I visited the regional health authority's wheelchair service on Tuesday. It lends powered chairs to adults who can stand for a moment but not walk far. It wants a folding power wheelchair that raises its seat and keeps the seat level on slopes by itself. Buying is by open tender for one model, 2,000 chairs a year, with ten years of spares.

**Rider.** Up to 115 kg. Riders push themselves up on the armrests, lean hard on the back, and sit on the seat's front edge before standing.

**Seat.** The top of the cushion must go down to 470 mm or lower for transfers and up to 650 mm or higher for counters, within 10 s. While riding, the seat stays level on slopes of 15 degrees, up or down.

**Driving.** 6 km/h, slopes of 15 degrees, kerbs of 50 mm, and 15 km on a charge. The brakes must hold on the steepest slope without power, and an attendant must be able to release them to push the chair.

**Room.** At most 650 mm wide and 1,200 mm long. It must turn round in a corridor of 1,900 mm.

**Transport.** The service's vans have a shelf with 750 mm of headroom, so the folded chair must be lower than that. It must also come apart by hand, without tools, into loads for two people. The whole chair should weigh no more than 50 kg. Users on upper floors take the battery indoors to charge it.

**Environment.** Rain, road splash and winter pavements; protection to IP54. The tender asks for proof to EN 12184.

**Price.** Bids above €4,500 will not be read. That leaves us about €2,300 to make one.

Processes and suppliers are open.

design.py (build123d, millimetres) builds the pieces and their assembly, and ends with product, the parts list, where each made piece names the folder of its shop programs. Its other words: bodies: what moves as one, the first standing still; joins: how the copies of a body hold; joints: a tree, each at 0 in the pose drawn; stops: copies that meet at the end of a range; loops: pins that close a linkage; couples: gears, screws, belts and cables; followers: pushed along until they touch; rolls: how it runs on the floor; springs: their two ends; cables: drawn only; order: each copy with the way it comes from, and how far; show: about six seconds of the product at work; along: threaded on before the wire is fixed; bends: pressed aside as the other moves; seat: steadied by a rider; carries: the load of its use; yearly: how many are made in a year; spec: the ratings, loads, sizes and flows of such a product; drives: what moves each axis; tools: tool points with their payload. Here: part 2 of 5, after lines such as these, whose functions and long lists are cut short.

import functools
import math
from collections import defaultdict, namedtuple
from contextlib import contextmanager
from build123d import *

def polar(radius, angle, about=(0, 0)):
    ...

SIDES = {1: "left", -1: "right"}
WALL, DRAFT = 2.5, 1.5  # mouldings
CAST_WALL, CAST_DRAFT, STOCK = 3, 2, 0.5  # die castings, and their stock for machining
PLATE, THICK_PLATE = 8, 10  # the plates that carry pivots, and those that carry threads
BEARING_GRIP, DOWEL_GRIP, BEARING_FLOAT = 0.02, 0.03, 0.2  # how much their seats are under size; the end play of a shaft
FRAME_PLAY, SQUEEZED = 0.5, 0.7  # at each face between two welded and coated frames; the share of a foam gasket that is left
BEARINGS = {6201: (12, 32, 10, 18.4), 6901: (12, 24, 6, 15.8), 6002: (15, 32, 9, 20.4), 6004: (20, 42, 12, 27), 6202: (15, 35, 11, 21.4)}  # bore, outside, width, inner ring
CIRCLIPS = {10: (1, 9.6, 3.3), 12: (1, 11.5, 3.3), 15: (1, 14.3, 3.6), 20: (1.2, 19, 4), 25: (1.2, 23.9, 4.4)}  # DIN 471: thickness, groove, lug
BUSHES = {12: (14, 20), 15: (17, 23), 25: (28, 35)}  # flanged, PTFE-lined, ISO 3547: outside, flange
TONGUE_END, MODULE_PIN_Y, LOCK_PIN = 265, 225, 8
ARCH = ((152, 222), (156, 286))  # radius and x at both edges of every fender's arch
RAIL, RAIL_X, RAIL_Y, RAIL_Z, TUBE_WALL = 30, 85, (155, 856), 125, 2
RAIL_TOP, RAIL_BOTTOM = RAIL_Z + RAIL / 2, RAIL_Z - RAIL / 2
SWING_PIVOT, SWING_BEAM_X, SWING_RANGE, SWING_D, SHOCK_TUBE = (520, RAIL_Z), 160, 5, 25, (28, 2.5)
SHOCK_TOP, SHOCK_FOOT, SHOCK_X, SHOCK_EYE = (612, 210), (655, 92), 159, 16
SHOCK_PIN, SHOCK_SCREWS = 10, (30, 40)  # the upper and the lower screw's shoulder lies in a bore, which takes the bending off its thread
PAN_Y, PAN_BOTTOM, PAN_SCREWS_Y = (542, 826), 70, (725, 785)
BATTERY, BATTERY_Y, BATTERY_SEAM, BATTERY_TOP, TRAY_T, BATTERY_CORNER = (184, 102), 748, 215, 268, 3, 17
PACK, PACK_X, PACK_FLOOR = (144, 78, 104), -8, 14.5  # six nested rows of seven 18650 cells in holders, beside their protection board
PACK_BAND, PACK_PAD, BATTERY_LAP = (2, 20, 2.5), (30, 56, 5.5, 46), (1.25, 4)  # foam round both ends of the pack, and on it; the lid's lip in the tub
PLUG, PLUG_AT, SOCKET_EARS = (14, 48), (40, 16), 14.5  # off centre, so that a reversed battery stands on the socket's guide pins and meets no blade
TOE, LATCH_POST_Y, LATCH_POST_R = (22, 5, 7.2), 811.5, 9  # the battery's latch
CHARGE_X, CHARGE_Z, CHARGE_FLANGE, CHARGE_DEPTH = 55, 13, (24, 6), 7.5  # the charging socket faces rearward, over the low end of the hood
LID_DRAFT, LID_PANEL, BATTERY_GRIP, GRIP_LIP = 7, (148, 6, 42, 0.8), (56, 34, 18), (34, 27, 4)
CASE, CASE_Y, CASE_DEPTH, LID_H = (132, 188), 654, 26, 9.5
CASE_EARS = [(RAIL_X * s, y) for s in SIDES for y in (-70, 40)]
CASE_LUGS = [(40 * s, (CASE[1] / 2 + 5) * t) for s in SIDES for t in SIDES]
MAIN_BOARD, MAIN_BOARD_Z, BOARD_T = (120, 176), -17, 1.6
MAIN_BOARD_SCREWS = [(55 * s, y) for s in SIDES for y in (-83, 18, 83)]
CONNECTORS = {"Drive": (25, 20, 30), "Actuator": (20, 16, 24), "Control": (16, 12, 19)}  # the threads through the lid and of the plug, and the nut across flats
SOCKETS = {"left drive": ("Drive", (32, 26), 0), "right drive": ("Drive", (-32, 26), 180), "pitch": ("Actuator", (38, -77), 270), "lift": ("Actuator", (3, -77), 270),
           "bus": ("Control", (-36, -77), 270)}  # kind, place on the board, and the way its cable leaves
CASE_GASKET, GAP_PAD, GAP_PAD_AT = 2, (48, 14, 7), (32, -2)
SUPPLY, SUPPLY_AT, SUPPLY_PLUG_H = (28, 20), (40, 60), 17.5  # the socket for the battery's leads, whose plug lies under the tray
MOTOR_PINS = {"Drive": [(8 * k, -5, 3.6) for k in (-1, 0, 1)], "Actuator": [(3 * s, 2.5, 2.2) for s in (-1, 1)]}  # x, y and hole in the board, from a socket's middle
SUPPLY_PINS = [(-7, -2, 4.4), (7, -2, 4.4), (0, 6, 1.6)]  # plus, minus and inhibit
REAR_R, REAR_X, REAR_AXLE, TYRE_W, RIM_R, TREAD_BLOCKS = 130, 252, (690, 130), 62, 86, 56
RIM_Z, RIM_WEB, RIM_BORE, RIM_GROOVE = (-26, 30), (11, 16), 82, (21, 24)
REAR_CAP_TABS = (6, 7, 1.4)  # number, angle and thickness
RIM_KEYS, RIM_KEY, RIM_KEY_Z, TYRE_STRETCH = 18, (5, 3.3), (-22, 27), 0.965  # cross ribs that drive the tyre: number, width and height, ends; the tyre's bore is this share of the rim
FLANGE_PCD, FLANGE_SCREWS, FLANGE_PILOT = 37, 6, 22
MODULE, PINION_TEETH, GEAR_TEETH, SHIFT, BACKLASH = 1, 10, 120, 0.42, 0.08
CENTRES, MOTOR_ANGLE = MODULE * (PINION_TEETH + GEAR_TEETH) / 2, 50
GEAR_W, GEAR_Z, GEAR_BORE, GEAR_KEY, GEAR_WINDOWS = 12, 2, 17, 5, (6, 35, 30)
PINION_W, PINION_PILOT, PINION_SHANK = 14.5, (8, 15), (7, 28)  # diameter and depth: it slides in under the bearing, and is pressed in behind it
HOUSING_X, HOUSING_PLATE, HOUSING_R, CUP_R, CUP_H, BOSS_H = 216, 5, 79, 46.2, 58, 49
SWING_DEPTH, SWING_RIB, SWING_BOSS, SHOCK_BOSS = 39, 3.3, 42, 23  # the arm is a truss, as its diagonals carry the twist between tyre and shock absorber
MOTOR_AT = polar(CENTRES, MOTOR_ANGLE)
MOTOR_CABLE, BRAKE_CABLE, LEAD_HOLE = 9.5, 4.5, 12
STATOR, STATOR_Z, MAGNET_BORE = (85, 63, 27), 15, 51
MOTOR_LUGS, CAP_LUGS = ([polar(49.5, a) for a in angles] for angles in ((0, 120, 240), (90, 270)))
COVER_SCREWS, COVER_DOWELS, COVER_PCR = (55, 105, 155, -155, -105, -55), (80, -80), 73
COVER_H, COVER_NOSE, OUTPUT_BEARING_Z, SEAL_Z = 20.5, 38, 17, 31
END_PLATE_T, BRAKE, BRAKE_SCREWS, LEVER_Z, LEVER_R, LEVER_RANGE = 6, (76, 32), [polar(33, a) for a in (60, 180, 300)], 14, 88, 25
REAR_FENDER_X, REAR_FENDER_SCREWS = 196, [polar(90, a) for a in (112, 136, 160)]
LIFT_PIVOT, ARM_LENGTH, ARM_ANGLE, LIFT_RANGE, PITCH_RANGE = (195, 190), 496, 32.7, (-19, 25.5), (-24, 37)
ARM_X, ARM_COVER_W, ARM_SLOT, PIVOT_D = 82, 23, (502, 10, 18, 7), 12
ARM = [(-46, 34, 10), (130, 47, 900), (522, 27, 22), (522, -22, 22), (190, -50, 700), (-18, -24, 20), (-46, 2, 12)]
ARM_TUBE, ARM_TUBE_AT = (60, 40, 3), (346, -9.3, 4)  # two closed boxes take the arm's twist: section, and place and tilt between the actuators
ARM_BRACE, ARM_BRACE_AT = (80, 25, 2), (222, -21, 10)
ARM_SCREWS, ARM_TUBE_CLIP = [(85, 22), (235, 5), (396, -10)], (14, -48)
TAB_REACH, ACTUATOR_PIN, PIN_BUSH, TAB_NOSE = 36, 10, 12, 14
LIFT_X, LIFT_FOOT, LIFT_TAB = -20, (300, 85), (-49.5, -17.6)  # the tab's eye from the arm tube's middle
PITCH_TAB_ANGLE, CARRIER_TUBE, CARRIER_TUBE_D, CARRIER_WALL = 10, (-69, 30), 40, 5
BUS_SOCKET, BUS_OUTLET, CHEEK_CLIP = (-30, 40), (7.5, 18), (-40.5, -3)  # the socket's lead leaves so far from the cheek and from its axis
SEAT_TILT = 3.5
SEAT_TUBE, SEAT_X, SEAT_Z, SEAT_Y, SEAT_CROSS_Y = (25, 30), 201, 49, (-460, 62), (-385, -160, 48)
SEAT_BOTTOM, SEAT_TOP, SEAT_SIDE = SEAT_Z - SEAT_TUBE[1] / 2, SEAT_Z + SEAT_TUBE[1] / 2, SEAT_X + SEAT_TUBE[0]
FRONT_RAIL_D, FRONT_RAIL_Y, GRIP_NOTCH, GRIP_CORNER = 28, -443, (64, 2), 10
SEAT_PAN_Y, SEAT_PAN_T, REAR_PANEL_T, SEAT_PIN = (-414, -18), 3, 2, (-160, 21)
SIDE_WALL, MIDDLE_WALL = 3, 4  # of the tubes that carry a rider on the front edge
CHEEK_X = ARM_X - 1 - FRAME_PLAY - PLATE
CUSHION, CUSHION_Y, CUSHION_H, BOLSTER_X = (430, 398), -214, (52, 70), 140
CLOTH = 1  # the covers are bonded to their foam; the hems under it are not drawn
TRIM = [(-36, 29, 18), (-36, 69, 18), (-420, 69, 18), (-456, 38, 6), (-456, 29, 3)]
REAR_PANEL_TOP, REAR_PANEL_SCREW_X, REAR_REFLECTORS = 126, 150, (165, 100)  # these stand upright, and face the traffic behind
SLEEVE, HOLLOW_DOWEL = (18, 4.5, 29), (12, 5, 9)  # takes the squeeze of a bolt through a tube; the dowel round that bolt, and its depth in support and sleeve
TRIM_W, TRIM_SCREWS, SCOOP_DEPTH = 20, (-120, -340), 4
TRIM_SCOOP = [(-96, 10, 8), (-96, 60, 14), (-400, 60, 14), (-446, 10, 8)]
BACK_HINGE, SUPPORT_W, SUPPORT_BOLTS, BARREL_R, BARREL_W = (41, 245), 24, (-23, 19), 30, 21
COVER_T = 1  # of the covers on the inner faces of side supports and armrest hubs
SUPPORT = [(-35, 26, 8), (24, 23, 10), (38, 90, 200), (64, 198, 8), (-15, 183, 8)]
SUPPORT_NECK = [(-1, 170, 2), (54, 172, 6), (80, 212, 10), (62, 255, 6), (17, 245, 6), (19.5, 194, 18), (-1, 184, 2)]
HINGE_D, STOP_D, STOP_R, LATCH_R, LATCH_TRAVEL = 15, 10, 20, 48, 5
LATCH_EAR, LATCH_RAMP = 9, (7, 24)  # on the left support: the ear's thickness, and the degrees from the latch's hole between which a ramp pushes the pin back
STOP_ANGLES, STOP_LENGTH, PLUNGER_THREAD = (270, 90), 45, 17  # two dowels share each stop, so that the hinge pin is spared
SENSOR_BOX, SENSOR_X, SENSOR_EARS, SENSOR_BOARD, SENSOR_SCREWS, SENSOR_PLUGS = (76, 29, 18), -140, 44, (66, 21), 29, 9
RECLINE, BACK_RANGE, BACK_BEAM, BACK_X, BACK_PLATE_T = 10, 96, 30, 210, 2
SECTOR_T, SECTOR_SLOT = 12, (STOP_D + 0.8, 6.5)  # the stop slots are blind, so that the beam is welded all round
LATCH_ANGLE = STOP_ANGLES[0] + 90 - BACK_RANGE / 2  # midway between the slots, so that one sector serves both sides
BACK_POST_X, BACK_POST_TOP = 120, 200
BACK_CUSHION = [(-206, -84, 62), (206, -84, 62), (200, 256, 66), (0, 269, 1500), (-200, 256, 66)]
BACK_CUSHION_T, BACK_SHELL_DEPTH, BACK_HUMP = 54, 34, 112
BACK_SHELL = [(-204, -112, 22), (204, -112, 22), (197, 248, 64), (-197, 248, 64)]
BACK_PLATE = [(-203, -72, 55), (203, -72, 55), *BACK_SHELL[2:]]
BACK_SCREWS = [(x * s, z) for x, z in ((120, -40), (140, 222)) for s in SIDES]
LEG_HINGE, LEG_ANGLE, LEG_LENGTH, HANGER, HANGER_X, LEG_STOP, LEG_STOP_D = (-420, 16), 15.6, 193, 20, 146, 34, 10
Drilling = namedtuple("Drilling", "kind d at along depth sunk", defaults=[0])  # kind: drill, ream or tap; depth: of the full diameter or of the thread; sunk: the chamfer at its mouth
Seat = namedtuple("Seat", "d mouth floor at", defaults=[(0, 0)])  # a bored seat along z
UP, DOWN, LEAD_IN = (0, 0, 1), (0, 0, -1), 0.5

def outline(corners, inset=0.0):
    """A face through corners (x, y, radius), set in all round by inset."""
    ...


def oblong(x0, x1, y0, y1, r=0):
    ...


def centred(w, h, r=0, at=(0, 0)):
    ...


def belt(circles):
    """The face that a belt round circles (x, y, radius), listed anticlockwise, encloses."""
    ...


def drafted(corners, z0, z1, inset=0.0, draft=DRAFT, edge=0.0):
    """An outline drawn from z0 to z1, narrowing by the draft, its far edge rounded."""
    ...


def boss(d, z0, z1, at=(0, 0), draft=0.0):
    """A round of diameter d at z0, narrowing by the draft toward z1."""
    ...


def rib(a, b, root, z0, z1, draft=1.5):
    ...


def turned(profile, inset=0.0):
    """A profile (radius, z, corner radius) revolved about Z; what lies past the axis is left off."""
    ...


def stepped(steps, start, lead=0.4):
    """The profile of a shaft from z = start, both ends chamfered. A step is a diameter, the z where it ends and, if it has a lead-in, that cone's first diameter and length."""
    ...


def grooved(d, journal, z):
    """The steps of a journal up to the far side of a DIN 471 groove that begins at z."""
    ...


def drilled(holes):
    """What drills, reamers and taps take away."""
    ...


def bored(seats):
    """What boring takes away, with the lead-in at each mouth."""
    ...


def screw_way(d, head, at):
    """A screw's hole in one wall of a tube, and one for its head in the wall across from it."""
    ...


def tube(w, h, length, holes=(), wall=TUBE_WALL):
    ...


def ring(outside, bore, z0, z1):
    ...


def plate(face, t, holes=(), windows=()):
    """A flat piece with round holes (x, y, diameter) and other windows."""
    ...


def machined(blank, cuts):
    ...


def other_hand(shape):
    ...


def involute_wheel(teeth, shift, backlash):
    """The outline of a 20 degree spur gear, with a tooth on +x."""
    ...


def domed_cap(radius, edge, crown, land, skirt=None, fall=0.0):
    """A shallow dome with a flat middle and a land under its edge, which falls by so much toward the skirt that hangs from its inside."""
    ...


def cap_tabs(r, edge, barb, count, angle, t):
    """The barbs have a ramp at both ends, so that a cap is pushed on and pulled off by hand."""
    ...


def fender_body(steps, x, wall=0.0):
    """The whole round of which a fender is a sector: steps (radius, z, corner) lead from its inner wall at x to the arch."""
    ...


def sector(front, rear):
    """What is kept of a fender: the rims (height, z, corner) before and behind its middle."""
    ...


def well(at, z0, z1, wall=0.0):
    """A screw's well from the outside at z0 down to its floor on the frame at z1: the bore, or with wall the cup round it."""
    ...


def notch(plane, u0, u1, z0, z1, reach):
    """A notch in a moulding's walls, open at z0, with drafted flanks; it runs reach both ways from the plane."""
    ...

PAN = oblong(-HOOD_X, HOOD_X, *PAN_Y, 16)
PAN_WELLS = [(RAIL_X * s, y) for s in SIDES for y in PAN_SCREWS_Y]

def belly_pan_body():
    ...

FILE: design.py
def make_belly_pan():
    with BuildPart() as pan:
        add(belly_pan_body())
        add(drafted(PAN, RAIL_BOTTOM, PAN_BOTTOM + WALL, WALL, 3, 7.5).cut(*(well(p, PAN_BOTTOM, RAIL_BOTTOM, WALL) for p in PAN_WELLS)), mode=Mode.SUBTRACT)
        add([boss(4.8, RAIL_BOTTOM + 1, RAIL_BOTTOM - WALL - 1, p) for p in PAN_WELLS], mode=Mode.SUBTRACT)
        add([drafted(centred(4, 50, 1.9, (x, CASE_Y)), PAN_BOTTOM + WALL + 1, PAN_BOTTOM - 1) for x in range(-48, 49, 16)], mode=Mode.SUBTRACT)  # air and drain slots
    return pan.part


TUB_FLOOR = RAIL_TOP + TRAY_T - BATTERY_SEAM


def battery_tub_body():
    """Its toe pushes the latch's pin aside on the way down, and then lies under it."""
    (w, reach, h), foot = TOE, BATTERY[1] / 2 + TUB_FLOOR * math.tan(math.radians(1))
    ramp = outline([(0, TUB_FLOOR), (foot - 0.5, TUB_FLOOR), (foot + reach + 2, TUB_FLOOR + h + 1), (0, TUB_FLOOR + h + 1)])
    with BuildPart() as body:
        add(drafted(centred(w, 2 * reach, 1, (0, foot)), TUB_FLOOR + h, TUB_FLOOR))
        extrude(Plane.YZ * ramp, amount=w, both=True, mode=Mode.INTERSECT)
        add(drafted(centred(*BATTERY, BATTERY_CORNER), 0, TUB_FLOOR, draft=1, edge=4))
    return body.part


PACK_Z = (TUB_FLOOR + PACK_FLOOR, TUB_FLOOR + PACK_FLOOR + PACK[2])


def pack_ribs(lines, root, end):
    """Ribs from the floor or the roof at root, which stand round the pack's end and its band of foam; a funnel leads it in."""
    t, w, start = PACK_BAND
    way, gap, pack = math.copysign(1, root - end), SQUEEZED * t + 0.1, centred(*PACK[:2], 4, (PACK_X, 0))
    mouth = end - way * (start + w + 4)
    with BuildPart() as ribs:
        add([rib(a, b, 2.2, root, mouth, 0.5) for a, b in lines])
        add([drafted(pack, mouth, end if way < 0 else root, -gap, 0.5), drafted(pack, mouth, mouth + 4 * way, -gap - 1.8, 25)], mode=Mode.SUBTRACT)
    return ribs.solids()


def make_battery_tub():
    (x, y), (lap, deep) = (size / 2 for size in BATTERY), BATTERY_LAP
    lines = [*(((u, -y), (u, y)) for u in (-66, -33, 0)), ((57, -y), (57, 0)), ((57, 34), (57, y)), *(((u, 26 * s), (v, 26 * s)) for u, v in ((-x, -74), (62, x)) for s in SIDES)]
    with BuildPart() as tub:
        add(battery_tub_body())
        add(drafted(centred(*BATTERY, BATTERY_CORNER), 0, TUB_FLOOR + WALL, WALL, 1, 1.5).cut(*pack_ribs(lines, TUB_FLOOR, PACK_Z[0])), mode=Mode.SUBTRACT)
        add(drafted(centred(*BATTERY, BATTERY_CORNER), 0, -deep - 0.2, lap, 1), mode=Mode.SUBTRACT)
        add(drafted(centred(*PLUG, 1, PLUG_AT), TUB_FLOOR - 1, TUB_FLOOR + WALL + 1, -2.6, 0), mode=Mode.SUBTRACT)
    return tub.part


LID_TOP = BATTERY_TOP - BATTERY_SEAM


def battery_lid_body(wall=0.0):
    w, depth, h = BATTERY_GRIP
    with BuildPart() as body:
        add(drafted(centred(*BATTERY, BATTERY_CORNER), 0, LID_TOP - wall, wall, LID_DRAFT, 11 - wall))
        add(drafted(centred(w, depth, 14), LID_TOP - 4, LID_TOP + h - wall, wall, 12, 5 - wall))
    return body.part


def lid_panel():
    """The shallow recess in the lid's front, and all that lies before it."""
    w, low, high, depth = LID_PANEL
    with BuildPart() as recess:
        extrude(Plane.XZ * outline([(-w / 2, low, 4), (w / 2, low, 4), (w / 2 - 5, high, 12), (5 - w / 2, high, 12)]), amount=BATTERY[1], dir=(0, -1, 0))
        add(battery_lid_body(depth), mode=Mode.SUBTRACT)
    return recess.part


CHARGE_AT = Pos(CHARGE_X, BATTERY[1] / 2 - CHARGE_Z * math.tan(math.radians(LID_DRAFT)), CHARGE_Z) * Rot(LID_DRAFT - 90, 0, 0)
CHARGE_HOLE = [Drilling("drill", 16.2, tuple(CHARGE_AT.position), tuple(-Plane(CHARGE_AT).z_dir), WALL + 1)]


def battery_lid_moulding():
    (w, reach, t), top, (x, y), (lap, deep) = GRIP_LIP, LID_TOP + BATTERY_GRIP[2], (size / 2 for size in BATTERY), BATTERY_LAP
    lines = [*(((u, -y), (u, y)) for u in (-66, -33, 0, 33)), *(((-x, 26 * s), (x, 26 * s)) for s in SIDES)]
    with BuildPart() as lid:
        add([battery_lid_body(), drafted(oblong(-w / 2, w / 2, 2, reach, 6), top - t, top, edge=1.5)])  # the fingers go under the lip
        add(drafted(centred(*BATTERY, BATTERY_CORNER), 0, -deep, lap + 0.1, 1))
        add([battery_lid_body(WALL).cut(*pack_ribs(lines, LID_TOP, PACK_Z[1])), drafted(centred(*BATTERY, BATTERY_CORNER), 0, -deep, WALL, -1), lid_panel()], mode=Mode.SUBTRACT)
    return lid.part


def make_battery_lid():
    return machined(battery_lid_moulding(), drilled(CHARGE_HOLE))


CASE_HOLES = [*(Drilling("tap", 4, (*p, 0), DOWN, 8) for p in CASE_LUGS), *(Drilling("drill", 4.8, (*p, 0), DOWN, 6) for p in CASE_EARS),
              *(Drilling("tap", 3, (*p, MAIN_BOARD_Z), DOWN, 5.5) for p in MAIN_BOARD_SCREWS)]


def controller_case_body():
    with BuildPart() as body:
        add([drafted(centred(*CASE, 7), 0, -CASE_DEPTH, draft=CAST_DRAFT, edge=3), drafted(centred(*CASE, 7), 0, -4, -3.2, CAST_DRAFT)])
    return body.part


def controller_case_casting():
    floor, groove, half = CAST_WALL - CASE_DEPTH, -SQUEEZED * CASE_GASKET, 0.65 * CASE_GASKET
    with BuildPart() as casting:
        add(controller_case_body())
        add([drafted(oblong(*sorted((x * 0.7, x * 1.1)), y - 9, y + 9, 5), 0, -4, draft=CAST_DRAFT) for x, y in CASE_EARS])
        add([drafted(centred(12, 16, 4, (x, y * 0.97)), 0, -6, draft=CAST_DRAFT) for x, y in CASE_LUGS])
        add([rib((x, -70), (x, 70), 3.2, 1 - CASE_DEPTH, -CASE_DEPTH - 7, 3) for x in range(-44, 45, 11)])  # cooling fins
        add(drafted(centred(*CASE, 7), 0, floor, CAST_WALL, CAST_DRAFT, 1), mode=Mode.SUBTRACT)
        add(drafted(centred(*CASE, 7), 0, groove, -half, 5) - drafted(centred(*CASE, 7), groove - 0.5, 0.5, half - 0.2, 5), mode=Mode.SUBTRACT)
        add([boss(7.5, floor - 1, MAIN_BOARD_Z, p, CAST_DRAFT) for p in MAIN_BOARD_SCREWS])
    return casting.part


def make_controller_case():
    return machined(controller_case_casting(), drilled(CASE_HOLES))


def controller_lid_body():
    with BuildPart() as body:
        add([drafted(centred(*CASE, 7), 0, LID_H, edge=3.5), drafted(centred(*CASE, 7), 0, WALL, -2)])
        add([drafted(centred(12, 16, 4, (x, y * 0.97)), 0, 3) for x, y in CASE_LUGS])
    return body.part


def make_controller_lid():
    with BuildPart() as lid:
        add(controller_lid_body())
        add(drafted(centred(*CASE, 7), 0, LID_H - WALL, WALL, edge=1), mode=Mode.SUBTRACT)
        add([boss(4.5, -1, 4, p) for p in CASE_LUGS] + [drafted(centred(*SUPPLY, 2, SUPPLY_AT), LID_H - 4, LID_H + 1, -0.3, 0)], mode=Mode.SUBTRACT)
        add([boss(CONNECTORS[kind][0] + 0.6, LID_H - 4, LID_H + 1, p) for kind, p, _ in SOCKETS.values()], mode=Mode.SUBTRACT)
    return lid.part


def make_main_board():
    sockets = [(SUPPLY_AT, SUPPLY_PINS), *((at, MOTOR_PINS.get(kind, ())) for kind, at, _ in SOCKETS.values())]
    return plate(outline(centred(*MAIN_BOARD, 4)), BOARD_T, [*((*p, 3.2) for p in MAIN_BOARD_SCREWS), *((x + u, y + v, d) for (x, y), pins in sockets for u, v, d in pins)])


# ---------------------------------------------------------------- rear drives

from_axle = lambda p: (p[0] - REAR_AXLE[0], p[1] - REAR_AXLE[1])
on_motor = lambda p: polar(math.hypot(*p), math.degrees(math.atan2(p[1], p[0])) + MOTOR_ANGLE, MOTOR_AT)
PIVOT_AT, SHOCK_AT = from_axle(SWING_PIVOT), from_axle(SHOCK_FOOT)
FENDER_SEAT = HOUSING_X - REAR_FENDER_X - WALL
HOUSING_SCREWS = [polar(COVER_PCR, MOTOR_ANGLE + a) for a in COVER_SCREWS]
HOUSING_DOWELS = [polar(COVER_PCR, MOTOR_ANGLE + a) for a in COVER_DOWELS]
MOTOR_LEAD = (*on_motor((-CUP_R - 0.4, 0)), CUP_H - 8.5)
SWING_NODES = [(-163, -21), (-163, 10), (-123, -27.6), (-86, 10), (-37, -42), (-25, 10), (34, 10)]  # from the pivot boss to the motor cup, below and above in turn
SWING_FILLERS = [((11.2, 13), (15, 11), 5, SWING_DEPTH), ((-66, -31), (-67, -37), 8.6, 18), ((-152, -1), (-149.8, -6.5), 4, SWING_DEPTH)]  # they close the wedges between the truss and the cup or a boss
HOUSING_COLUMNS = [on_motor(p) for p in MOTOR_LUGS]
HOUSING_OUTER_HOLES = [*(Drilling("tap", 4, (*p, 0), UP, 13) for p in HOUSING_SCREWS), *(Drilling("ream", 4 - DOWEL_GRIP, (*p, 0), UP, 6.5) for p in HOUSING_DOWELS)]
SHOCK_SEAT = Seat(SHOCK_PIN + 0.02, BOSS_H, BOSS_H + SHOCK_EYE - SHOCK_SCREWS[1], SHOCK_AT)
HOUSING_INNER_HOLES = [*(Drilling("tap", 4, (*p, FENDER_SEAT), DOWN, 10) for p in REAR_FENDER_SCREWS), Drilling("tap", 8, (*SHOCK_AT, SHOCK_SEAT.floor), DOWN, 17),
                       *(Drilling("tap", 4, (*p, CUP_H), DOWN, 7.5) for p in HOUSING_COLUMNS)]
HOUSING_LEAD_HOLE = [Drilling("drill", LEAD_HOLE, MOTOR_LEAD, (*polar(1, MOTOR_ANGLE), 0), 6.6)]
MOTOR_BEARING_Z = 3
HOUSING_OUTER_SEATS = [Seat(BEARINGS[6002][1] - BEARING_GRIP, 0, BEARINGS[6002][2] + BEARING_FLOAT)]
SWING_BORE = Seat(BUSHES[SWING_D][0], 0, BOSS_H + 1, PIVOT_AT)
HOUSING_INNER_SEATS = [Seat(STATOR[0] + 0.04, CUP_H, STATOR_Z, MOTOR_AT), Seat(BEARINGS[6002][1] - BEARING_GRIP, MOTOR_BEARING_Z + BEARINGS[6002][2], MOTOR_BEARING_Z, MOTOR_AT), SHOCK_SEAT]


def housing_cores():
    """The pockets that are cored from the gear side."""
    seat = BEARINGS[6002][1] - 2 * STOCK
    return [boss(seat, -STOCK, 8.5, draft=CAST_DRAFT), boss(26, -STOCK, 10.5, draft=CAST_DRAFT), boss(27, -STOCK, 4, MOTOR_AT, CAST_DRAFT),
            boss(SWING_BORE.d - 0.8, -STOCK, BOSS_H + STOCK, PIVOT_AT, 1), boss(12, -STOCK, 11, SHOCK_AT, CAST_DRAFT),
            *(boss(4.5, -STOCK, 9.5, polar(21.8, MOTOR_ANGLE + a), CAST_DRAFT) for a in (-32, 26)),
            *(boss(3, -STOCK, 8.5, p, CAST_DRAFT) for p in HOUSING_SCREWS), *(boss(6.2, -STOCK, CUP_H - 8, p, CAST_DRAFT) for p in HOUSING_COLUMNS), *(boss(4.6, -STOCK, 3.5, p, 5) for p in REAR_FENDER_SCREWS)]


def truss_pocket(corners, rib_top, z0, z1):
    """What lies between ribs, whose middles meet at the corners."""
    return drafted([(*p, 2.2 + rib_top / 2) for p in corners], z0, z1, rib_top / 2, edge=1)


@functools.cache
def housing_casting():
    """Gear plate, motor cup and swing arm in one: z runs inward from the gear cover's face."""
    top, nodes = CUP_H + STOCK, SWING_NODES
    with BuildPart() as casting:
        add([boss(2 * HOUSING_R, -STOCK, HOUSING_PLATE, draft=3), boss(118, -STOCK, HOUSING_PLATE, MOTOR_AT, 3)])
        add(drafted([(0, 0), (*polar(101, 105), 6), (*polar(102, 136), 60), (*polar(101, 167), 6), (-100, 0)], -STOCK, HOUSING_PLATE, draft=3))
        add(drafted([(PIVOT_AT[0], -20, 2), (*nodes[4], 2), (*nodes[6], 2), (PIVOT_AT[0], nodes[1][1], 2)], -STOCK, SWING_DEPTH, -SWING_RIB / 2 - 1.3))
        add([truss_pocket(nodes[k:k + 3], SWING_RIB, SWING_DEPTH, HOUSING_PLATE) for k in range(len(nodes) - 2)], mode=Mode.SUBTRACT)
        add([boss(93.8, 1, top, MOTOR_AT, 1), boss(41, 1, 13.5, draft=CAST_DRAFT), boss(SWING_BOSS, -STOCK, BOSS_H + STOCK, PIVOT_AT, 1.5), boss(SHOCK_BOSS, 1, BOSS_H + STOCK, SHOCK_AT, 1.5)])
        add(rib((0, 0), polar(30, MOTOR_ANGLE), 31, 1, 12.5, CAST_DRAFT))  # fills the wedge between bearing boss and motor cup
        add([rib(a, b, root, 1, h) for a, b, root, h in SWING_FILLERS])
        add([boss(8.8, 1, 18 if -40 < y < 0 else 11, (x, y), CAST_DRAFT) for x, y in HOUSING_SCREWS] + [boss(9.5, 1, FENDER_SEAT, p, CAST_DRAFT) for p in REAR_FENDER_SCREWS])
        add([Pos(*MOTOR_AT) * Rot(0, 0, MOTOR_ANGLE) * column for column in motor_ears(MOTOR_LUGS, 1, top, 1)])
        add([boss(3.2, top, top - 9, p, CAST_DRAFT) for p in HOUSING_COLUMNS], mode=Mode.SUBTRACT)
        add(boss(STATOR[0] - 2 * STOCK, top, HOUSING_PLATE, MOTOR_AT, 1).cut(boss(42, 1, 12, MOTOR_AT, CAST_DRAFT)), mode=Mode.SUBTRACT)
        add(boss(BEARINGS[6002][1] - 2 * STOCK, 12, MOTOR_BEARING_Z + STOCK, MOTOR_AT, CAST_DRAFT), mode=Mode.SUBTRACT)
        add([boss(SHOCK_PIN - 0.8, BOSS_H + STOCK, SHOCK_SEAT.floor + STOCK, SHOCK_AT, 1.5), boss(6.4, SHOCK_SEAT.floor + 1, 10, SHOCK_AT, 1)], mode=Mode.SUBTRACT)
        add([*(boss(3, FENDER_SEAT, 8.5, p, CAST_DRAFT) for p in REAR_FENDER_SCREWS), *housing_cores()], mode=Mode.SUBTRACT)
    return casting.part


@functools.cache
def make_drive_housing_right():
    faces = [boss(500, -5, 0), boss(125, CUP_H, CUP_H + 5, MOTOR_AT), boss(SWING_BOSS + 4, BOSS_H, BOSS_H + 5, PIVOT_AT), boss(SHOCK_BOSS + 1, BOSS_H, BOSS_H + 5, SHOCK_AT)]
    return machined(housing_casting(), faces + bored([*HOUSING_OUTER_SEATS, SWING_BORE, *HOUSING_INNER_SEATS]) + drilled(HOUSING_OUTER_HOLES + HOUSING_INNER_HOLES + HOUSING_LEAD_HOLE))


def make_drive_housing_left():
    return other_hand(make_drive_housing_right())


COVER_HOLES = [*(Drilling("drill", 4.5, (*polar(COVER_PCR, a), 0), UP, 6) for a in COVER_SCREWS), *(Drilling("ream", 4.02, (*polar(COVER_PCR, a), 0), UP, 6.5) for a in COVER_DOWELS)]
COVER_FLANGE, SEAL_D, GEAR_ROOM = 5, 40, 16.5
COVER_LOBE = 43  # leaves a sealing land of 8 round the motor shaft's opening
COVER_BORE, SEAL_BORE = Seat(BEARINGS[6004][1] - BEARING_GRIP, GEAR_ROOM, OUTPUT_BEARING_Z + BEARINGS[6004][2]), Seat(SEAL_D, COVER_NOSE, SEAL_Z)


def gear_cover_body():
    with BuildPart() as body:
        add([boss(2 * HOUSING_R, -STOCK, COVER_FLANGE, draft=3), boss(COVER_LOBE, -STOCK, COVER_FLANGE, (CENTRES, 0), 3)])
        add([boss(134, 0, COVER_H, draft=CAST_DRAFT), boss(26, 0, COVER_H, (CENTRES, 0), CAST_DRAFT), boss(52, 0, COVER_NOSE, draft=CAST_DRAFT)])
        add([rib(polar(23, a), polar(58, a), 3.2, 19, 26, 3) for a in range(30, 360, 60)])
        add(boss(SEAL_D - 2 * STOCK, COVER_NOSE, SEAL_Z + STOCK, draft=CAST_DRAFT), mode=Mode.SUBTRACT)
    return body.part


def gear_cover_casting():
    d, w = BEARINGS[6004][1:3]
    room = [boss(127, -STOCK, GEAR_ROOM, draft=CAST_DRAFT), boss(19, -STOCK, GEAR_ROOM, (CENTRES, 0), CAST_DRAFT), boss(d - 2 * STOCK, 16, OUTPUT_BEARING_Z + w - STOCK, draft=CAST_DRAFT), boss(35, 26, SEAL_Z + 1, draft=3)]
    return machined(gear_cover_body(), room)


def make_gear_cover():
    return machined(gear_cover_casting(), [boss(200, -5, 0), *bored([COVER_BORE, SEAL_BORE]), *drilled(COVER_HOLES)])


END_PLATE_HOLES = [*(Drilling("drill", 4.5, (*p, 0), UP, END_PLATE_T + 1) for p in MOTOR_LUGS), *(Drilling("tap", 4, (*p, 0), UP, END_PLATE_T + 2) for p in BRAKE_SCREWS + CAP_LUGS)]
SPIGOT, END_BOSS = (STATOR[0] - 0.02, 2), 8
END_PLATE_BORE = Seat(BEARINGS[6002][1] - BEARING_GRIP, -END_BOSS, BEARINGS[6002][2] - END_BOSS + BEARING_FLOAT)


def motor_ears(lugs, z0, z1, draft):
    """Round the screws of the end plate and of the brake's cap."""
    return [Rot(0, 0, math.degrees(math.atan2(y, x))) * drafted([(42, -6), (math.hypot(x, y) + 5.5, -6, 5.9), (math.hypot(x, y) + 5.5, 6, 5.9), (42, 6)], z0, z1, draft=draft) for x, y in lugs]


def end_plate_casting():
    with BuildPart() as casting:
        add([boss(93, END_PLATE_T, -STOCK, draft=3), boss(SPIGOT[0] + 2 * STOCK, 0, -SPIGOT[1], draft=3), *motor_ears(MOTOR_LUGS + CAP_LUGS, END_PLATE_T, -STOCK, 3)])
        add(boss(79, -SPIGOT[1], 0, draft=5), mode=Mode.SUBTRACT)
        add(boss(42, 1, -END_BOSS, draft=CAST_DRAFT))
        add([boss(BEARINGS[6002][1] - 2 * STOCK, -END_BOSS, 1 - STOCK, draft=CAST_DRAFT), boss(26, 0, END_PLATE_T + 1, draft=3)], mode=Mode.SUBTRACT)
    return casting.part


def make_end_plate():
    return machined(end_plate_casting(), [ring(130, SPIGOT[0], -5, 0), *bored([END_PLATE_BORE]), *drilled(END_PLATE_HOLES)])


BRAKE_Z = CUP_H + END_PLATE_T
ROTOR_NOSE, ROTOR_END, ROTOR_FLAT = -0.5, BRAKE_Z + 15, (BRAKE_Z + 1, 4)
ROTOR_SHAFT = stepped([(15, 12), (19, STATOR_Z - 2), (MAGNET_BORE - 0.04, STATOR_Z + STATOR[2] + 2), (MAGNET_BORE + 3, CUP_H - END_BOSS - 0.8), (19, CUP_H - END_BOSS), (15, CUP_H + 1), (9.98, ROTOR_END)], ROTOR_NOSE)
ROTOR_BORE = [Drilling("ream", d, (0, 0, ROTOR_NOSE), UP, depth + 1) for d, depth in (PINION_PILOT, PINION_SHANK)]
ROTOR_WINDOWS = [Drilling("drill", 11, (*polar(17.5, a), CUP_H - END_BOSS - 0.8), DOWN, CUP_H - END_BOSS - STATOR_Z + 2) for a in range(0, 360, 60)]  # they lighten the drum


def make_rotor_shaft():
    with BuildPart() as shaft:
        add(turned(ROTOR_SHAFT))
        add([*drilled(ROTOR_BORE + ROTOR_WINDOWS), drafted(oblong(ROTOR_FLAT[1], 8, -8, 8), ROTOR_FLAT[0], ROTOR_END + 1, draft=0)], mode=Mode.SUBTRACT)
    return shaft.part


PINION_STEPS = [(PINION_SHANK[0] + 0.03, -PINION_PILOT[1]), (PINION_PILOT[0] - 0.01, 0)]


def make_pinion():
    with BuildPart() as pinion:
        extrude(involute_wheel(PINION_TEETH, SHIFT, 0), amount=PINION_W)
        add(turned([*stepped(PINION_STEPS, -PINION_SHANK[1], 0.3)[:-3], (PINION_STEPS[1][0] / 2, 0), (0, 0)]))
    return pinion.part


GEAR_KEYWAY = GEAR_BORE / 2 + 2.3  # DIN 6885


def gear_windows():
    count, at, d = GEAR_WINDOWS
    return [(*polar(at, 360 * (k + 0.5) / count), d) for k in range(count)]


def make_gear():
    blank = plate(involute_wheel(GEAR_TEETH, -SHIFT, BACKLASH), GEAR_W, gear_windows(), [outline(oblong(0, GEAR_KEYWAY, -GEAR_KEY / 2, GEAR_KEY / 2))])
    return machined(blank, bored([Seat(GEAR_BORE, GEAR_W, -1)]))


FLANGE_Z = REAR_X + RIM_WEB[0] - HOUSING_X
SEAL_LEAD = (22.5, 2.7)  # ISO 6194: the seal's lip rides up this cone
OUTPUT_SHAFT = stepped([(15, 0), (GEAR_BORE + 0.04, GEAR_Z + GEAR_W, GEAR_BORE - 0.8, 1.5), (20, OUTPUT_BEARING_Z - 1.3, 19.2, 0.7), (CIRCLIPS[20][1], OUTPUT_BEARING_Z), (20, OUTPUT_BEARING_Z + BEARINGS[6004][2]),
                        (25, FLANGE_Z - 8, *SEAL_LEAD), (50, FLANGE_Z), (FLANGE_PILOT - 0.15, FLANGE_Z + 3)], -BEARINGS[6002][2])
FLANGE_HOLES = [polar(FLANGE_PCD / 2, 360 * k / FLANGE_SCREWS) for k in range(FLANGE_SCREWS)]
OUTPUT_HOLES = [Drilling("tap", 6, (*p, FLANGE_Z), DOWN, 10) for p in FLANGE_HOLES]
KEY_AT = Location(Plane((GEAR_BORE / 2 - 3, 0, GEAR_Z + GEAR_W / 2), x_dir=UP, z_dir=(1, 0, 0)))


def make_output_shaft():
    with BuildPart() as shaft:
        add(turned(OUTPUT_SHAFT))
        add([*drilled(OUTPUT_HOLES), KEY_AT * make_key()], mode=Mode.SUBTRACT)
    return shaft.part


BRAKE_CAP_R, BRAKE_CAP_H, LEVER_SECTION, GRIP_LENGTH = 43, BRAKE[1] + 4, (8, 3), 30


def brake_cap_body():
    with BuildPart() as body:
        add([turned([(0, 0), (BRAKE_CAP_R, 0), (BRAKE_CAP_R - 1, BRAKE_CAP_H, 3.5), (0, BRAKE_CAP_H)]), *motor_ears(CAP_LUGS, 0, WALL, DRAFT)])
    return body.part


def make_brake_cap():
    with BuildPart() as cap:
        add(brake_cap_body())
        add([turned([(0, 0), (BRAKE_CAP_R - WALL, 0), (BRAKE_CAP_R - 1 - WALL, BRAKE_CAP_H - WALL, 1), (0, BRAKE_CAP_H - WALL)]), *(boss(4.5, -1, 4, p) for p in CAP_LUGS)], mode=Mode.SUBTRACT)
        add(notch(Plane.YZ.offset(BRAKE_CAP_R), -6, 24, -1, LEVER_Z + 4.5, 14), mode=Mode.SUBTRACT)  # for the lever
        add(notch(Plane.YZ.offset(-BRAKE_CAP_R), -0.55 * BRAKE_CABLE, 0.55 * BRAKE_CABLE, -1, BRAKE_CABLE, 6), mode=Mode.SUBTRACT)  # it grips the lead, on the lower side
    return cap.part


def make_lever_grip():
    with BuildPart() as grip:
        add(drafted(centred(15, 10, 4), 0, GRIP_LENGTH, draft=1.5, edge=2.5))
        add(drafted(centred(*LEVER_SECTION), 0, GRIP_LENGTH - 4, 0.2, 0), mode=Mode.SUBTRACT)  # it is stretched onto the lever
    return grip.part


RIM_RIB = sum(RIM_WEB) / 2
RIM_OUTSIDE = [(RIM_R, RIM_Z[0]), (RIM_R + 1, RIM_RIB - 5), (RIM_R + 4, RIM_RIB - 2), (RIM_R + 4.2, RIM_RIB), (RIM_R + 4, RIM_RIB + 2), (RIM_R + 0.5, RIM_RIB + 5), (RIM_R, RIM_Z[1])]
RIM_HOLES = [Drilling("drill", 6.6, (*p, RIM_WEB[1]), DOWN, 6) for p in FLANGE_HOLES]


def rim_keys(z0, z1, share=1, draft=DRAFT):
    w, h = RIM_KEY
    key = drafted(oblong(share * (RIM_R - 2.5), share * (RIM_R + h), -w / 2, w / 2, 1.2), z0, z1, draft=draft)
    return [Rot(0, 0, 360 * k / RIM_KEYS) * key for k in range(RIM_KEYS)]

def rear_rim_casting():
    (z0, z1), (w0, w1) = RIM_Z, RIM_WEB
    with BuildPart() as casting:
        add(turned([*RIM_OUTSIDE, (RIM_BORE, z1), (RIM_BORE - 0.5, w1 - 1.5, 1.5), (30, w1 - 1.5), (27, w1), (FLANGE_PILOT / 2 - 0.3, w1), (FLANGE_PILOT / 2 - 0.5, RIM_RIB), (FLANGE_PILOT / 2 - 0.3, w0),
                    (RIM_BORE - 0.3, w0, 1.5), (RIM_BORE + 1, z0)]))
        add([rib(polar(27, a), polar(RIM_BORE + 1, a), 3.4, w1 - 2, w1 + 4, 3) for a in range(15, 360, 30)])
        add([key for z in RIM_KEY_Z for key in rim_keys(RIM_RIB, z)])
    return casting.part


def make_rear_rim():
    return machined(rear_rim_casting(), [boss(FLANGE_PILOT, *RIM_Z), boss(2 * RIM_BORE + 2, *RIM_GROOVE), *drilled(RIM_HOLES)])


REAR_TAB_R, REAR_TAB_BARB = RIM_BORE - 0.3, RIM_GROOVE[1] + 0.05  # the outside of the rear cap's tabs, and the top of their barbs


def make_rear_cap():
    """Its edge lies on the rim, and its tabs snap into the rim's groove."""
    edge = RIM_Z[1]
    with BuildPart() as cap:
        add(domed_cap(RIM_R - 0.5, edge, edge + 7, 5))
        add(cap_tabs(REAR_TAB_R, edge, REAR_TAB_BARB, *REAR_CAP_TABS))
    return cap.part


REAR_FENDER_STEPS = [(116, 0, 4), (117, 7, 1), (132, 8, 3.5), (133, 15, 1), (143, 17, 4)]
REAR_FENDER_W = ARCH[1][1] - REAR_FENDER_X


@functools.cache
def make_rear_fender_left():
    mx, my = MOTOR_AT
    with BuildPart() as fender:
        add(fender_body(REAR_FENDER_STEPS, REAR_FENDER_X))
        add(fender_body(REAR_FENDER_STEPS, REAR_FENDER_X, WALL), mode=Mode.SUBTRACT)
        add(sector([(14, -1), (14.6, 21), (23, 21.5, 7), (27, REAR_FENDER_W, 12)], [(48, -1), (53, REAR_FENDER_W, 12)]), mode=Mode.INTERSECT)
        add(drafted([(-108, -30), (112, -30), (mx + 62, my + 61, 58), (mx - 61, my + 61, 58), (mx - 61, 14, 6), (-108, 14, 6)], 12, -1), mode=Mode.SUBTRACT)  # round the motor and the swing arm
        add([boss(4.5, -1, 4, p) for p in REAR_FENDER_SCREWS], mode=Mode.SUBTRACT)
    return fender.part


def make_rear_fender_right():
    return other_hand(make_rear_fender_left())


# ---------------------------------------------------------------- lift arm and seat carrier


def make_arm_plate():
    windows = [belt([(60, 2, 9), (125, -2, 13)]), belt([(418, 2, 11), (455, 2, 10)])]
    return plate(outline(ARM, WALL + 0.8), PLATE, [(0, 0, PIVOT_D + 2), (ARM_LENGTH, 0, PIVOT_D + 2), *((*p, 4) for p in ARM_SCREWS)], windows)


ARM_TUBE_HOLES = [Drilling("drill", 3.5, (ARM_TUBE_CLIP[0], ARM_TUBE[1] / 2, ARM_X + ARM_TUBE_CLIP[1]), (0, -1, 0), ARM_TUBE[2] + 2)]


def make_arm_tube():
    return tube(*ARM_TUBE[:2], 2 * ARM_X, ARM_TUBE_HOLES, ARM_TUBE[2])


def make_arm_brace():
    return tube(*ARM_BRACE[:2], 2 * ARM_X, wall=ARM_BRACE[2])


def make_arm_bar():
    return tube(HANGER, HANGER, 2 * ARM_X)


def tab(tube_d):
    """It is welded round a tube, and takes a bush for an actuator's pin."""
    return plate(belt([(0, 0, tube_d / 2 + 6), (TAB_REACH, 0, TAB_NOSE)]), THICK_PLATE, [(0, 0, tube_d + 0.3), (TAB_REACH, 0, PIN_BUSH)])


def make_actuator_tab():
    """It is welded to the front and the whole underside of the arm tube, so that the actuator pushes along its walls."""
    x, y = (size / 2 for size in ARM_TUBE[:2])
    saddle = belt([(*LIFT_TAB, TAB_NOSE), (-x, -y - 6, 6), (x - 5, -y - 2, 2), (-x - 2, y - 5, 2)])
    return plate(saddle, THICK_PLATE, [(*LIFT_TAB, PIN_BUSH)], [outline(centred(*ARM_TUBE[:2], 1.5))])


def arm_cover_body():
    with BuildPart() as body:
        add(drafted(ARM, 0, ARM_COVER_W, edge=5))
        with BuildSketch(Plane.XY.offset(ARM_COVER_W)):
            with Locations(ARM_SLOT[:2]):
                SlotOverall(*ARM_SLOT[2:], rotation=90 - ARM_ANGLE)
        extrude(amount=-1, mode=Mode.SUBTRACT)
    return body.part


@functools.cache
def make_arm_cover_left():
    with BuildPart() as cover:
        add(arm_cover_body())
        add(drafted(ARM, 0, ARM_COVER_W - WALL, WALL, edge=5 - WALL), mode=Mode.SUBTRACT)
        add([boss(7.5, ARM_COVER_W - 1, PLATE, p, 1) for p in ARM_SCREWS])
        add([boss(2.8, PLATE, ARM_COVER_W - WALL, p, 0.5) for p in ARM_SCREWS], mode=Mode.SUBTRACT)
    return cover.part


def make_arm_cover_right():
    return other_hand(make_arm_cover_left())


PIVOT_CLIP = ARM_X + PLATE + 1 + FRAME_PLAY - 0.1
PIVOT_SHAFT = stepped([*grooved(12, PIVOT_D - 0.04, -PIVOT_CLIP - 1.1), *grooved(12, PIVOT_D - 0.04, PIVOT_CLIP), (PIVOT_D - 0.04, PIVOT_CLIP + 3.5)], -PIVOT_CLIP - 3.5)


def make_pivot_shaft():
    with BuildPart() as shaft:
        add(turned(PIVOT_SHAFT))
    return shaft.part


def make_carrier_cheek():
    """Its hook takes the seat's rear cross tube; the middle one lies on its nose, and the pan on its back."""
    hook, low, high = SEAT_CROSS_Y[2] - SEAT_TUBE[0] / 2, SEAT_BOTTOM, SEAT_TOP + FRAME_PLAY + 0.2
    corners = [(-20, -17, 30), (16, -17, 18), (62, 20, 4), (62, low, 1), (hook, low), (hook, high), (60, high, 2), (60, high + 13, 4), (16, high + 13, 6), (12, 55, 6),
               (-46, 55, 4), (-54, SEAT_TOP, 4), (-102, SEAT_TOP, 6), (-116, low, 4), (-174, low, 2), (-174, 8, 8)]
    return plate(outline(corners), PLATE, [(0, 0, PIVOT_D + 2), (*SEAT_PIN, LOCK_PIN + 2 * FRAME_PLAY), (*BUS_SOCKET, 16.4), (*CHEEK_CLIP, 4)])


def make_carrier_tube():
    return ring(CARRIER_TUBE_D, CARRIER_TUBE_D - 2 * CARRIER_WALL, 0, 2 * CHEEK_X)


def make_carrier_tab():
    return tab(CARRIER_TUBE_D)


# ---------------------------------------------------------------- seat

SIDE_TUBE_HOLES = [*(Drilling("drill", SLEEVE[0] + 0.2, (SEAT_TUBE[0] / 2, 0, y - SEAT_Y[0]), (-1, 0, 0), SEAT_TUBE[0] + 1) for y in SUPPORT_BOLTS),
                   *(h for y in TRIM_SCREWS for h in screw_way(4.8, 9.5, (SEAT_TUBE[0] / 2, 0, y - SEAT_Y[0])))]
CROSS_TUBE_HOLES = [Drilling("drill", 3.4, (SEAT_TUBE[0] / 2, 0, SEAT_X + s * REAR_PANEL_SCREW_X), (-1, 0, 0), 4) for s in SIDES]
MIDDLE_TUBE_HOLES = [Drilling("drill", 2.3, (SEAT_TUBE[0] / 2, 0, SEAT_X + SENSOR_X + s * SENSOR_EARS), (-1, 0, 0), MIDDLE_WALL + 2) for s in SIDES]


def make_seat_side_tube():
    return tube(*SEAT_TUBE, SEAT_Y[1] - SEAT_Y[0], SIDE_TUBE_HOLES, SIDE_WALL)


SLEEVE_SEAT = [Drilling("ream", HOLLOW_DOWEL[0] + 0.02, (0, 0, SLEEVE[2]), DOWN, HOLLOW_DOWEL[2] + 0.5)]


def make_crush_sleeve():
    return machined(ring(SLEEVE[0], SLEEVE[0] - 2 * SLEEVE[1], 0, SLEEVE[2]), drilled(SLEEVE_SEAT))


def make_seat_cross_tube():
    return tube(*SEAT_TUBE, 2 * SEAT_X, CROSS_TUBE_HOLES)


def make_rear_panel():
    return plate(outline(oblong(-SEAT_X, SEAT_X, SEAT_BOTTOM + 2, REAR_PANEL_TOP, 12)), REAR_PANEL_T, [(s * REAR_PANEL_SCREW_X, SEAT_Z, 4.8) for s in SIDES])


def make_seat_middle_tube():
    return tube(*SEAT_TUBE, 2 * SEAT_X, MIDDLE_TUBE_HOLES, MIDDLE_WALL)


def make_front_rail():
    x, top = GRIP_NOTCH
    with BuildPart() as rail:
        add(ring(FRONT_RAIL_D, FRONT_RAIL_D - 2 * TUBE_WALL, -SEAT_X, SEAT_X))
        with BuildSketch(Plane.YZ):
            add(outline(oblong(-40, -top, -x, x, GRIP_CORNER)))  # the hand grip
        extrude(amount=FRONT_RAIL_D, both=True, mode=Mode.SUBTRACT)
    return rail.part


def make_seat_lug():
    y, z = SEAT_TUBE[0] / 2, SEAT_BOTTOM - SEAT_PIN[1]
    return plate(outline([(-y, z), (-y, -12, 11), (y, -12, 11), (y, z)]), THICK_PLATE, [(0, 0, LOCK_PIN + 0.1)])


def make_seat_pan():
    windows = [outline(centred(90, 130, 20, (x, -272))) for x in (-125, 0, 125)] + [outline(centred(80, 70, 20, (145 * s, -80))) for s in SIDES]
    return plate(outline(oblong(8 - SEAT_SIDE, SEAT_SIDE - 8, *SEAT_PAN_Y, 25)), SEAT_PAN_T, windows=windows)


@functools.cache
def seat_cushion_body(inset=0):
    far, (low, high) = CUSHION[0] / 2 + 20, (h - inset for h in CUSHION_H)
    hollow = [(-far, high), (-BOLSTER_X, high, 300), (0, low, 500), (BOLSTER_X, high, 300), (far, high), (far, 2 * high), (-far, 2 * high)]
    with BuildPart() as body:
        add(drafted(centred(*CUSHION, 50), 0, high + 10, inset))
        extrude(Plane.XZ * outline(hollow), amount=CUSHION[1], both=True, mode=Mode.SUBTRACT)
        fillet([e for e in body.edges() if e.center().Z > low and math.hypot(e.center().X, e.center().Y) > 180], 21 - inset)
    return body.part


def make_seat_cushion():
    return seat_cushion_body(CLOTH)


def make_seat_cover():
    return machined(seat_cushion_body(), seat_cushion_body(CLOTH))


def rail_trim_body(wall=0.0):
    with BuildPart() as body:
        add(drafted(TRIM, 0, TRIM_W - wall, wall, edge=3.5 - wall))
        add(drafted(TRIM_SCOOP, TRIM_W - wall, TRIM_W - SCOOP_DEPTH - wall, -0.4 * wall, 45), mode=Mode.SUBTRACT)
    return body.part


@functools.cache
def make_rail_trim_left():
    with BuildPart() as trim:
        add(rail_trim_body())
        add(rail_trim_body(WALL), mode=Mode.SUBTRACT)
        add([boss(8.4, TRIM_W - SCOOP_DEPTH - 1.5, 0, (y, SEAT_Z), 1) for y in TRIM_SCREWS])
        add([boss(3.4, 0, TRIM_W - SCOOP_DEPTH - 2, (y, SEAT_Z), 0.5) for y in TRIM_SCREWS], mode=Mode.SUBTRACT)
    return trim.part


def make_rail_trim_right():
    return other_hand(make_rail_trim_left())


def tube_plug(head, w, h, depth, wall=TUBE_WALL, gap=0.2):
    """A head on z = 0 with a spigot for a tube of w x h; the gap takes the glue."""
    inside = centred(w - 2 * wall - gap, h - 2 * wall - gap, 1)
    with BuildPart() as plug:
        add([head, drafted(inside, 0, -depth, draft=0.6)])
    return plug.part


def make_corner_cap():
    with BuildPart() as cap:
        add(tube_plug(drafted(centred(*SEAT_TUBE, 9), 0, 9, edge=7.5), *SEAT_TUBE, 14, SIDE_WALL))
        add(drafted(centred(*SEAT_TUBE, 6), -14, 5, SIDE_WALL + 2.4, 1, 1.5), mode=Mode.SUBTRACT)
    return cap.part


STOPS_AT, LATCH_AT = [polar(STOP_R, a, BACK_HINGE) for a in STOP_ANGLES], polar(LATCH_R, LATCH_ANGLE, BACK_HINGE)
NECK_W, SUPPORT_SKIN, SUPPORT_RIB = 20, 4, 4
SUPPORT_CHORDS = ((-27, 0.108), (28.5, 0.205))  # the front and the rear wall: where each lies at the first rib, and its lean
SUPPORT_RIBS = [(56, 56), (64, 84), (104, 92), (112, 127), (148, 135), (156, 165)]  # their heights at both walls: the diagonals carry the armrest's twist
SUPPORT_SHOULDER = [(53, 174), (18, 189.5), (-15.2, 165)]
SUPPORT_POCKETS = [[(-30.5, 29.7, 4), (20.5, 27.2, 6), (22.8, 40, 2), (9.5, 40, 6), (9.5, 54.5, 2), (-13.5, 54.5, 2), (-13.5, 40, 4), (-29.3, 40, 2)],
                   [(-13.4, 169.5, 2), (7, 184, 2), (-12, 179.8, 2)]]  # round the bolts, and in the shoulder
NECK_POCKET = [(24.5, 190, 2), (54, 178, 3), (74.5, 212.5, 6), (66.5, 229, 2), (53, 220, 5), (47, 215, 8), (35, 215, 8), (30, 220.5, 3), (24.5, 221.5, 2)]
SUPPORT_HOLES = [*(Drilling("tap", 8, (y, SEAT_Z, 0), UP, 18) for y in SUPPORT_BOLTS), *(Drilling("ream", HOLLOW_DOWEL[0] - DOWEL_GRIP, (y, SEAT_Z, 0), UP, HOLLOW_DOWEL[1]) for y in SUPPORT_BOLTS),
                 Drilling("ream", HINGE_D + 2, (*BACK_HINGE, 0), UP, BARREL_W + 2),
                 *(Drilling("ream", STOP_D - DOWEL_GRIP, (*p, 0), UP, BARREL_W + 2) for p in STOPS_AT)]
LATCH_HOLE = [Drilling("drill", 5.5, (*LATCH_AT, 0), UP, 7)]


SUPPORT_REAR = Vector(*SUPPORT[3][:2]) - Vector(*SUPPORT[2][:2])
SUPPORT_CLIP = Location(Plane(Vector(*SUPPORT[2][:2]) + 0.38 * SUPPORT_REAR, UP, SUPPORT_REAR.cross(Vector(UP)))) * Rot(0, DRAFT, 0) * Pos(16, 0)  # holds the bus behind the right support
CLIP_HOLE = [Drilling("tap", 4, tuple(SUPPORT_CLIP.position), tuple(-Plane(SUPPORT_CLIP).z_dir), 8.5)]


def round_hinge(corners):
    """Corners given by their distance from the hinge, and their angle from the latch."""
    return [(*polar(r, LATCH_ANGLE + turn, BACK_HINGE), corner) for r, turn, corner in corners]


def side_support_body(latch):
    with BuildPart() as body:
        add([drafted(SUPPORT, 0, SUPPORT_W, edge=3), drafted(SUPPORT_NECK, 0, NECK_W), boss(2 * BARREL_R, 0, BARREL_W, BACK_HINGE, CAST_DRAFT)])
        if latch:
            add(drafted(round_hinge([(LATCH_R - 4, -24, 2), (LATCH_R + 10, 0, 25), (LATCH_R + 6, LATCH_RAMP[1] + 1, 3), (BARREL_R - 3, 48, 2)]), 0, LATCH_EAR, draft=CAST_DRAFT))
    return body.part


def latch_ramp():
    """As the backrest is raised, the latch's pin rides up it, and then drops into its hole."""
    start, end = LATCH_RAMP
    run = LATCH_R * math.sin(math.radians(end - start) / 2)
    across_path = Plane((*polar(LATCH_R, LATCH_ANGLE + (start + end) / 2, BACK_HINGE), 0), x_dir=(*polar(1, LATCH_ANGLE + (start + end) / 2 + 90), 0), z_dir=(*polar(1, LATCH_ANGLE + (start + end) / 2), 0))
    with BuildPart() as ramp:
        extrude(across_path * outline([(-run, 0), (2 * run, 0), (2 * run, 1.5 * LATCH_TRAVEL)]), amount=20, both=True)
        add(drafted(round_hinge([(LATCH_R - 5, 0, 0), (LATCH_R + 20, 0, 0), (LATCH_R + 20, 2 * end, 0), (LATCH_R - 5, 2 * end, 0), (LATCH_R - 5, start + 9, 30)]), 0, LATCH_EAR, draft=5), mode=Mode.INTERSECT)
    return ramp.part


@functools.cache
def side_support_casting(latch):
    floor, neck = SUPPORT_W - SUPPORT_SKIN, NECK_W - SUPPORT_SKIN
    ribs = [[(x + lean * (y - SUPPORT_RIBS[0][0]), y) for (x, lean), y in zip(SUPPORT_CHORDS, heights)] for heights in SUPPORT_RIBS]
    with BuildPart() as casting:
        add(side_support_body(latch))
        add([truss_pocket([*lower, *upper[::-1]], SUPPORT_RIB, 0, floor) for lower, upper in zip(ribs, [*ribs[1:], SUPPORT_SHOULDER[::-1]])], mode=Mode.SUBTRACT)
        add([*(drafted(pocket, 0, floor, edge=1) for pocket in SUPPORT_POCKETS), drafted(NECK_POCKET, 0, neck, edge=1)], mode=Mode.SUBTRACT)
        with BuildSketch():
            for angle in (0, 180):
                SlotArc(Edge.make_three_point_arc(*(polar(19.8, angle + turn, BACK_HINGE) for turn in (-45, 0, 45))), 11)
        extrude(amount=neck, taper=CAST_DRAFT, mode=Mode.SUBTRACT)
        add([boss(HINGE_D + 1.4, 0, BARREL_W, BACK_HINGE, 1), *(boss(STOP_D - 0.6, 0, BARREL_W, p, 1.5) for p in STOPS_AT)], mode=Mode.SUBTRACT)
        add([boss(6.4, 0, floor, (y, SEAT_Z), 1.5) for y in SUPPORT_BOLTS], mode=Mode.SUBTRACT)
        if latch:
            add(boss(14, neck + 1, 0, LATCH_AT, CAST_DRAFT) & side_support_body(latch))
            add([latch_ramp(), boss(4.5, 0, neck, LATCH_AT, CAST_DRAFT)], mode=Mode.SUBTRACT)
    return casting.part


def make_side_support_left():
    return machined(side_support_casting(True), drilled(SUPPORT_HOLES + LATCH_HOLE))


def make_side_support_right():
    return other_hand(machined(side_support_casting(False), drilled(SUPPORT_HOLES + CLIP_HOLE)))


def make_support_cover():
    """It closes a side support's pockets above the seat frame, and keeps clear of the backrest's latch."""
    corners = [(-29, 68, 2), (33, 68, 2), (37.5, 90, 200), (61, 190, 20), (61, 216, 2), (19.5, 216, 2), (20, 193.5, 18), (-14.5, 182.5, 8)]
    return plate(outline(corners, 0.5), COVER_T)


def make_support_panel():
    """It covers a side support's outer face, inside the rounded edge."""
    return plate(outline(SUPPORT, 4), COVER_T)


def sensor_box_body():
    w, h, depth = SENSOR_BOX
    with BuildPart() as body:
        add([drafted(centred(w, h, 4), 0, depth, edge=3), drafted(centred(2 * SENSOR_EARS + 10, 11, 5), 0, WALL)])
    return body.part


SENSOR_BOARD_Z = 7


def make_sensor_box():
    w, h, depth = SENSOR_BOX
    posts = [(s * SENSOR_SCREWS, 0) for s in SIDES]
    with BuildPart() as box:
        add(sensor_box_body())
        add(drafted(centred(w, h, 4), 0, depth - 2, 2, edge=1), mode=Mode.SUBTRACT)
        add([boss(5.6, depth - 1, SENSOR_BOARD_Z, p, 1) for p in posts])
        add([boss(2.3, SENSOR_BOARD_Z, depth - 1.5, p, 0.5) for p in posts] + [boss(3.4, -1, 4, (s * SENSOR_EARS, 0)) for s in SIDES], mode=Mode.SUBTRACT)
        add([notch(Plane.XZ.offset(h / 2), s * SENSOR_PLUGS - 3.3, s * SENSOR_PLUGS + 3.3, -1, 12, 4) for s in SIDES], mode=Mode.SUBTRACT)  # the bus, in and out
    return box.part


def make_sensor_board():
    return plate(outline(centred(*SENSOR_BOARD, 2)), BOARD_T, [(s * SENSOR_SCREWS, 0, 3.2) for s in SIDES])


# ---------------------------------------------------------------- backrest

SECTOR_ANGLE = LATCH_ANGLE + RECLINE - SEAT_TILT
LATCH_ON_BACK = polar(LATCH_R, SECTOR_ANGLE)


def sector_slots(width):
    """x points to the latch. Each slot is a degree short at both ends, for the play of its dowel."""
    with BuildSketch() as slots:
        for middle in (90, 270):
            SlotArc(Edge.make_three_point_arc(*(polar(STOP_R, middle + k * (BACK_RANGE / 2 - 1)) for k in (-1, 0, 1))), width)
    return slots.sketch


def make_back_sector():
    """The dowels run in the slots of its outer face, whose ends are the backrest's stops."""
    width, depth = SECTOR_SLOT
    with BuildPart() as sector_plate:
        add(plate(belt([(0, 0, 30), (LATCH_R, 0, 11)]), SECTOR_T, [(0, 0, HINGE_D + 2), (LATCH_R, 0, 10)]))
        extrude(Pos(0, 0, SECTOR_T) * sector_slots(width), amount=depth, dir=DOWN, mode=Mode.SUBTRACT)
    return sector_plate.part


def make_back_beam():
    return tube(BACK_BEAM, BACK_BEAM, 2 * BACK_X)


def make_back_post():
    return tube(*SEAT_TUBE, BACK_POST_TOP - BACK_BEAM / 2)


def make_back_plate():
    windows = [outline(centred(150, 150, 25, (0, 115)))]
    return plate(outline(BACK_PLATE), BACK_PLATE_T, [(*p, 4.8) for p in BACK_SCREWS], windows)


def back_shell_body(wall=0.0):
    """z runs rearward from the back plate."""
    hump = [(-130, -20), (-130, BACK_SHELL_DEPTH), (22, BACK_SHELL_DEPTH, 10), (40, BACK_HUMP, 25), (135, BACK_HUMP - 8, 70), (196, BACK_SHELL_DEPTH, 30), (280, BACK_SHELL_DEPTH - 4), (280, -20)]
    with BuildPart() as body:
        add(drafted(BACK_SHELL, 0, BACK_HUMP + 5, wall, 1))
        add(Solid.extrude(Plane.YZ.offset(-250) * outline(hump, wall), (500, 0, 0)), mode=Mode.INTERSECT)
    return body.part


def make_back_shell():
    with BuildPart() as shell:
        add(back_shell_body())
        add(back_shell_body(WALL), mode=Mode.SUBTRACT)
        add([boss(8.6, BACK_SHELL_DEPTH - (1.2 if z < 0 else 3.2), 0, (x, z), 1) for x, z in BACK_SCREWS])
        add([boss(3.4, 0, BACK_SHELL_DEPTH - 5, p, 0.5) for p in BACK_SCREWS], mode=Mode.SUBTRACT)
        add(notch(Plane.YZ, -BACK_BEAM / 2 - 3, BACK_BEAM / 2 + 3, -1, BACK_BEAM + 0.8, 250), mode=Mode.SUBTRACT)
    return shell.part


def back_cushion_body(inset=0):
    dish = 1900
    with BuildPart() as body:
        add(drafted(BACK_CUSHION, 0, BACK_CUSHION_T + 10, inset))
        add(Solid.make_cylinder(dish + inset, 600, Plane((0, -200, BACK_CUSHION_T - 10 + dish), x_dir=UP, z_dir=(0, 1, 0))), mode=Mode.SUBTRACT)
        fillet(body.faces().sort_by(Axis.Z)[-1].edges(), 22 - inset)
    return body.part
